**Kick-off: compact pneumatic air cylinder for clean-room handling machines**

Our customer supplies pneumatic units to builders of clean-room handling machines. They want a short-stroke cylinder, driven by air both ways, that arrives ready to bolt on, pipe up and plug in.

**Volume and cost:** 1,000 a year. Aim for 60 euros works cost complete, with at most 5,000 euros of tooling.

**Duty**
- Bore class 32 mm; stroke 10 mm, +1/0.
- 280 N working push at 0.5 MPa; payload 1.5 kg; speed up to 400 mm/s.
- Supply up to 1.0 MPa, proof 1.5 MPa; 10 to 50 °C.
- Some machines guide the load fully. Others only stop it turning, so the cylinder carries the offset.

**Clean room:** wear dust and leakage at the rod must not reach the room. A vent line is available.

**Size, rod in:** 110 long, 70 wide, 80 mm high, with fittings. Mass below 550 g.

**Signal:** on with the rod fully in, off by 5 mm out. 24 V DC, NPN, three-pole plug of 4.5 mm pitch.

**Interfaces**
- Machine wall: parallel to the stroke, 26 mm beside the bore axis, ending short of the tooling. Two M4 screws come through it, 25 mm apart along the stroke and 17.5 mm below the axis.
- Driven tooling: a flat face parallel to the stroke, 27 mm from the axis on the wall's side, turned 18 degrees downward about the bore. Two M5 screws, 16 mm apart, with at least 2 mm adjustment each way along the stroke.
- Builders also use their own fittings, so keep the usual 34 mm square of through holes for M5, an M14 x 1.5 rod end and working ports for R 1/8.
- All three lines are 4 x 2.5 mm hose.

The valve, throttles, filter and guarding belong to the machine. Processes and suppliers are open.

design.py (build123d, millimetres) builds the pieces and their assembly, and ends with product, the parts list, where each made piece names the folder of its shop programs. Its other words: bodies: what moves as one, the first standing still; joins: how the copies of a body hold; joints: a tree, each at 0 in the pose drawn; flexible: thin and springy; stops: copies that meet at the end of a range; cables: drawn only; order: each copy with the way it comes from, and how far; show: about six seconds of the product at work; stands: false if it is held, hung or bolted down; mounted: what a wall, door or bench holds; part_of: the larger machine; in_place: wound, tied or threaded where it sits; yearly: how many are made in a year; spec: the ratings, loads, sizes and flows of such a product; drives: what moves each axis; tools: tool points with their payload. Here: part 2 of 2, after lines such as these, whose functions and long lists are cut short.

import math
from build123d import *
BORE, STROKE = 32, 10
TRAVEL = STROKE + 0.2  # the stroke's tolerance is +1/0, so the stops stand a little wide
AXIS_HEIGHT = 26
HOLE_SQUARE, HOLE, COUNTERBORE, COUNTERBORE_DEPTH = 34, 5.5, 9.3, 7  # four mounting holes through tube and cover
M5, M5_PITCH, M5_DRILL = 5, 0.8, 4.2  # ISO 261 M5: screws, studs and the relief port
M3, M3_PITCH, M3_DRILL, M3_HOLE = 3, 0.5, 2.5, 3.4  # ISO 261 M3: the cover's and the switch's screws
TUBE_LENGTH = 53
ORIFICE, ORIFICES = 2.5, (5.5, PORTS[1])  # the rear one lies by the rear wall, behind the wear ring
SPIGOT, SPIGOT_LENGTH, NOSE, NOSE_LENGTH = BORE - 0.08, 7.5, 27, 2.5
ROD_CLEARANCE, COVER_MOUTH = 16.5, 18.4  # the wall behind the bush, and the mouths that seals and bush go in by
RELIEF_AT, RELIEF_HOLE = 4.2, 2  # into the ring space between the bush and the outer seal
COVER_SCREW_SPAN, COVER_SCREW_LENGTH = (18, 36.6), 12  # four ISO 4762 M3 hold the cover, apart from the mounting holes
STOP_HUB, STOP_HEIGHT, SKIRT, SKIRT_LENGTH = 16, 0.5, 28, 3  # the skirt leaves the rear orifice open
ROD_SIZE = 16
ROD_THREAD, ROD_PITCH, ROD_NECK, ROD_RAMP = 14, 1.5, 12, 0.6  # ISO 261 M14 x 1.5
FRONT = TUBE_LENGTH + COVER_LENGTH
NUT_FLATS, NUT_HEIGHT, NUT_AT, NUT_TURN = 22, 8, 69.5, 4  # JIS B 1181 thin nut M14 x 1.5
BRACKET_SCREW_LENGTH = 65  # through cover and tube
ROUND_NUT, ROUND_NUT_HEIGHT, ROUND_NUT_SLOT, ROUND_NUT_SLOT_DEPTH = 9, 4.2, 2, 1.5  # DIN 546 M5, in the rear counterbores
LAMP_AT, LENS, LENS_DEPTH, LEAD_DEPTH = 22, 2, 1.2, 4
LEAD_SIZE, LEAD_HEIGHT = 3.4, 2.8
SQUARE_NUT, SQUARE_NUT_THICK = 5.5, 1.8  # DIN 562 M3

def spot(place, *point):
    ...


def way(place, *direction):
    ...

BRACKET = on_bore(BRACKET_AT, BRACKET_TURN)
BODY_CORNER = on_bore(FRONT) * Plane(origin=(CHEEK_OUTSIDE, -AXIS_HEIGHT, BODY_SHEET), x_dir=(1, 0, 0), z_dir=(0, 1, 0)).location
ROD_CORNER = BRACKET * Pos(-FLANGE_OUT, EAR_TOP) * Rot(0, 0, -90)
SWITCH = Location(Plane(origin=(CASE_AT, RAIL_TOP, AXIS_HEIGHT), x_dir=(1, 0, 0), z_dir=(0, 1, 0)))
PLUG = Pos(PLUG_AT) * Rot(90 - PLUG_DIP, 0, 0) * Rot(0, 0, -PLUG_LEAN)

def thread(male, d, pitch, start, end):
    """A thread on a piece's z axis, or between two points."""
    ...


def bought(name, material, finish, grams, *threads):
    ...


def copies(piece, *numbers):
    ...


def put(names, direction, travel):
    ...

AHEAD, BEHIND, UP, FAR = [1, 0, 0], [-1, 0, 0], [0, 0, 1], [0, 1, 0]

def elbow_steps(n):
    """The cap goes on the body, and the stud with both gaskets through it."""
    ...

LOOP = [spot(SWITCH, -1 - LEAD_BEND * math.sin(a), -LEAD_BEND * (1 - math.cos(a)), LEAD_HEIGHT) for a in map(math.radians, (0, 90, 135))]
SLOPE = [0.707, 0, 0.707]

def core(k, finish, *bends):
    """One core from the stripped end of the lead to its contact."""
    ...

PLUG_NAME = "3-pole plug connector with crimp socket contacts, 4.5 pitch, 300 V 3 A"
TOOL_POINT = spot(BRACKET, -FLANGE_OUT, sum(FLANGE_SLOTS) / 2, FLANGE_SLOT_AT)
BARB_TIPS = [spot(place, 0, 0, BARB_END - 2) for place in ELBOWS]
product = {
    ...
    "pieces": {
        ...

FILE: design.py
        "Cover screw": {"bought": f"ISO4762 M3x{COVER_SCREW_LENGTH}", "finish": "nickel"},
        "Bracket screw": {"bought": f"ISO4762 M5x{BRACKET_SCREW_LENGTH}", "finish": "stainless steel"},
        "Bracket nut": bought("slotted round nut M5, DIN 546", "stainless steel 304", "stainless steel", 1.3, thread(False, M5, M5_PITCH, 0, ROUND_NUT_HEIGHT)),
        "Rod nut": bought("rod end nut M14 x 1.5, JIS B 1181, 22 across flats", "steel", "nickel", 16, thread(False, ROD_THREAD, ROD_PITCH, 0, NUT_HEIGHT)),
        "Elbow gasket": bought("M5 sealing washer, stainless steel faced with NBR", "stainless steel 304", "stainless steel", 0.1),
        "Thread tape": {**bought("PTFE thread seal tape", "PTFE", "white plastic", 0.05), "flexible": True},
        "Switch screw": {"bought": "ISO7045 M3x4"},
        "Square nut": bought("square nut M3, DIN 562", "steel", "zinc steel", 0.3, thread(False, M3, M3_PITCH, 0, -SQUARE_NUT_THICK)),
        # the plug is fastened to nothing but its cores
        "Plug": bought(PLUG_NAME, "PA6", "#ecebdc plastic", 0.9),
        "Socket contact": bought(PLUG_NAME, "brass C260", "brass", 0.2),
    },
    "bodies": {
        "frame": ["Tube-1"],
        "rod": ["Piston rod-1", "Piston-1", "Piston gasket-1", "Piston seal-1", "Wear ring-1", "Magnet-1", "Magnet spacer-1",
                "Rod nut-1", "Rod nut-2", "Rod bracket-1", "Rod bracket weld-1", "Slit weld-1"],
    },
    "joins": [
        ["Rod bush-1", "Rod cover-1", "press"],
        ["Piston-1", "Piston rod-1", "glue"],  # thread locker; the thread, at 8 N m, carries the load
        ["Magnet-1", "Piston-1", "glue"],
        ["Body bracket weld-1", "Body bracket-1", "weld"],  # TIG, cheek to plate
        ["Rod bracket weld-1", "Rod bracket-1", "weld"],  # TIG, gusset to flange
        ["Slit weld-1", "Rod bracket-1", "weld"],  # TIG, gusset to plate
    ],
    # The round rod can also turn against its seals; the machine's guide for the load stops that, so it is listed as a slide
    "joints": [{"name": "stroke", "type": "slide", "on": "frame", "moves": "rod", "at": [FRONT, 0, AXIS_HEIGHT], "axis": AHEAD, "range": [0, TRAVEL]}],
    "stops": [{"joint": "stroke", "at": 0, "between": ["Piston-1", "Tube-1"]},
              {"joint": "stroke", "at": TRAVEL, "between": ["Magnet spacer-1", "Rod cover-1"]}],
    # Outward, 804 mm2 of piston at 0.5 MPa and at the highest pressure of 1.0 MPa; inward it is 302 and 603 N
    "drives": [{"joint": "stroke", "by": ["Tube-1", "Piston-1"], "rated": 402, "peak": 804, "speed": 400, "brake": False}],
    # The machine guides the load, throttles the exhaust and guards the gap between the brackets. The payload is the cylinder's rating.
    # The brackets spring back from a stall at 0.5 MPa; the first stall at 1.0 MPa sets each by under 0.05.
    # Stopping the whole payload from the full 400 mm/s would set them too, so it is throttled to 100 mm/s.
    "tools": [{"on": "Rod bracket-1", "at": TOOL_POINT, "payload_kg": 1.5}],
    # Supply: 24 V DC (4.5 to 28 V) from the machine's controller, 15 mA for the switch and up to 40 mA in its NPN output.
    # Plug pole 1, brown: plus. Pole 2, blue: 0 V. Pole 3, black: output to the controller's input, on when the rod is in.
    # The drive is air: the five-port valve and the emergency exhaust belong to the machine.
    "cables": [
        {"d": LEAD_SIZE, "finish": "black rubber", "through": [
            ["frame", spot(SWITCH, LEAD_DEPTH, 0, LEAD_HEIGHT), BEHIND], *[["frame", p, d] for p, d in zip(LOOP, (BEHIND, UP, SLOPE))]]},
        core(0, "brown plastic", ((14, 26, 48), AHEAD), ((25, 25, 48.5), AHEAD), ((31, 23, 55.5), UP)),
        core(1, "#232f78 plastic", ((20.5, 22, 55.7), (0.85, -0.2, 0.5)), ((25.7, 20.5, 58.5), (0.9, -0.3, 0.35))),
        core(2, "black plastic", ((20.5, 20.5, 53.8), (0.95, -0.25, 0.15)), ((25.4, 18.5, 54.5), (0.9, -0.4, 0.1))),
    ],
    # Seals, bush, wear ring, bore and rod get 2 g of fluorinated grease as they go in; the piston seal goes on over a cone.
    "order": [
        {"group": "piston and cover", "steps": [
            {"put": ["Piston rod-1"]},
            put("Magnet spacer-1", BEHIND, 20),
            put("Piston gasket-1", BEHIND, 16),
            {"group": "piston", "steps": [
                {"put": ["Piston-1"]}, put("Piston seal-1", AHEAD, 10), put("Wear ring-1", BEHIND, 10), put("Magnet-1", AHEAD, 5)]},
            put("@piston", BEHIND, 20),
            {"group": "cover", "steps": [
                {"put": ["Rod cover-1"]}, put("Rod bush-1", AHEAD, 17), put("Rod seal-1", BEHIND, 6),
                put("Rod seal-2", AHEAD, 6), put("Tube gasket-1", BEHIND, 8)]},
            put("@cover", AHEAD, 50)]},
        {"put": ["Tube-1"]},
        put("@piston and cover", AHEAD, 52),
        put(copies("Cover screw", 1, 2, 3, 4), AHEAD, 14),  # 1.2 N m
        {"group": "body bracket", "steps": [{"put": ["Body bracket-1"]}, put("Body bracket weld-1", way(BODY_CORNER, -1, -1, 0), 5)]},
        put("@body bracket", AHEAD, 75),
        put(copies("Bracket screw", 1, 2), AHEAD, 67),
        put(copies("Bracket nut", 1, 2), BEHIND, 10),  # held by a forked bit while the screws get 4 N m
        put("Rod nut-1", AHEAD, 24),
        {"group": "rod bracket", "steps": [
            {"put": ["Rod bracket-1"]}, put("Rod bracket weld-1", way(ROD_CORNER, -1, -1, 0), 5), put("Slit weld-1", way(BRACKET, 0, 1, 0), 8)]},
        put("@rod bracket", AHEAD, 16),
        put("Rod nut-2", AHEAD, 22),  # a nest sets the bracket and holds this nut; with the rod out, a crowfoot locks the first against it
        *[step for n in (1, 2) for step in (
            {"group": f"taped bush {n}", "steps": [{"put": [f"Reducing bush-{n}"]}, {"put": [f"Thread tape-{n}"], "in_place": "wound"}]},
            put(f"@taped bush {n}", UP, 8))],
        *elbow_steps(3), *elbow_steps(2), *elbow_steps(1),
        put("Square nut-1", BEHIND, 55),
        put(["Switch case-1", "Lamp lens-1"], FAR, 8),
        put("Switch screw-1", FAR, 12),
        {"group": "plug", "steps": [{"put": ["Plug-1"]}, put(copies("Socket contact", 1, 2, 3), way(PLUG, 0, 0, -1), 16)]},
        put("@plug", way(PLUG, 0, 0, -1), 20),
    ],
    "show": [step for _ in range(2) for step in (
        {"light": True, "seconds": 0.4}, {"light": False, "seconds": 0.1}, {"move": {"stroke": TRAVEL}, "seconds": 1},
        {"move": {"stroke": TRAVEL}, "seconds": 0.5}, {"move": {"stroke": 0}, "seconds": 1})],
    "spec": {
        "grams": 530,
        "size": [100, None, 70],
        "volts": 24,
        "mates": [["Piston rod-1", "M14x1.5"], ["Body bracket-1", "M4"], ["Tube-1", f"holes {HOLE_SQUARE}"]],
        "work": [{"drive": "stroke", "by": "fluid", "out": "stroke", "travel": STROKE, "newtons": 280, "rated": 402}],
        "loads": [{"in": "Tube-1", "bar": 10}, {"on": "Rod bracket-1", "newtons": 402, "way": BEHIND, "at": TOOL_POINT}],
        "flows": [
            {"of": "air", "bar": 10, "in": BARB_TIPS[0], "out": [ORIFICES[0], 0, AXIS_HEIGHT + (SKIRT + BORE) / 4]},
            {"of": "air", "bar": 10, "in": BARB_TIPS[1], "out": [TUBE_LENGTH - SPIGOT_LENGTH - NOSE_LENGTH / 2, 0, AXIS_HEIGHT + (NOSE + BORE) / 4]},
            {"of": "air", "bar": 0, "in": [TUBE_LENGTH + RELIEF_AT, 0, AXIS_HEIGHT + (ROD_SIZE + COVER_MOUTH) / 4], "out": BARB_TIPS[2]}],
    },
}
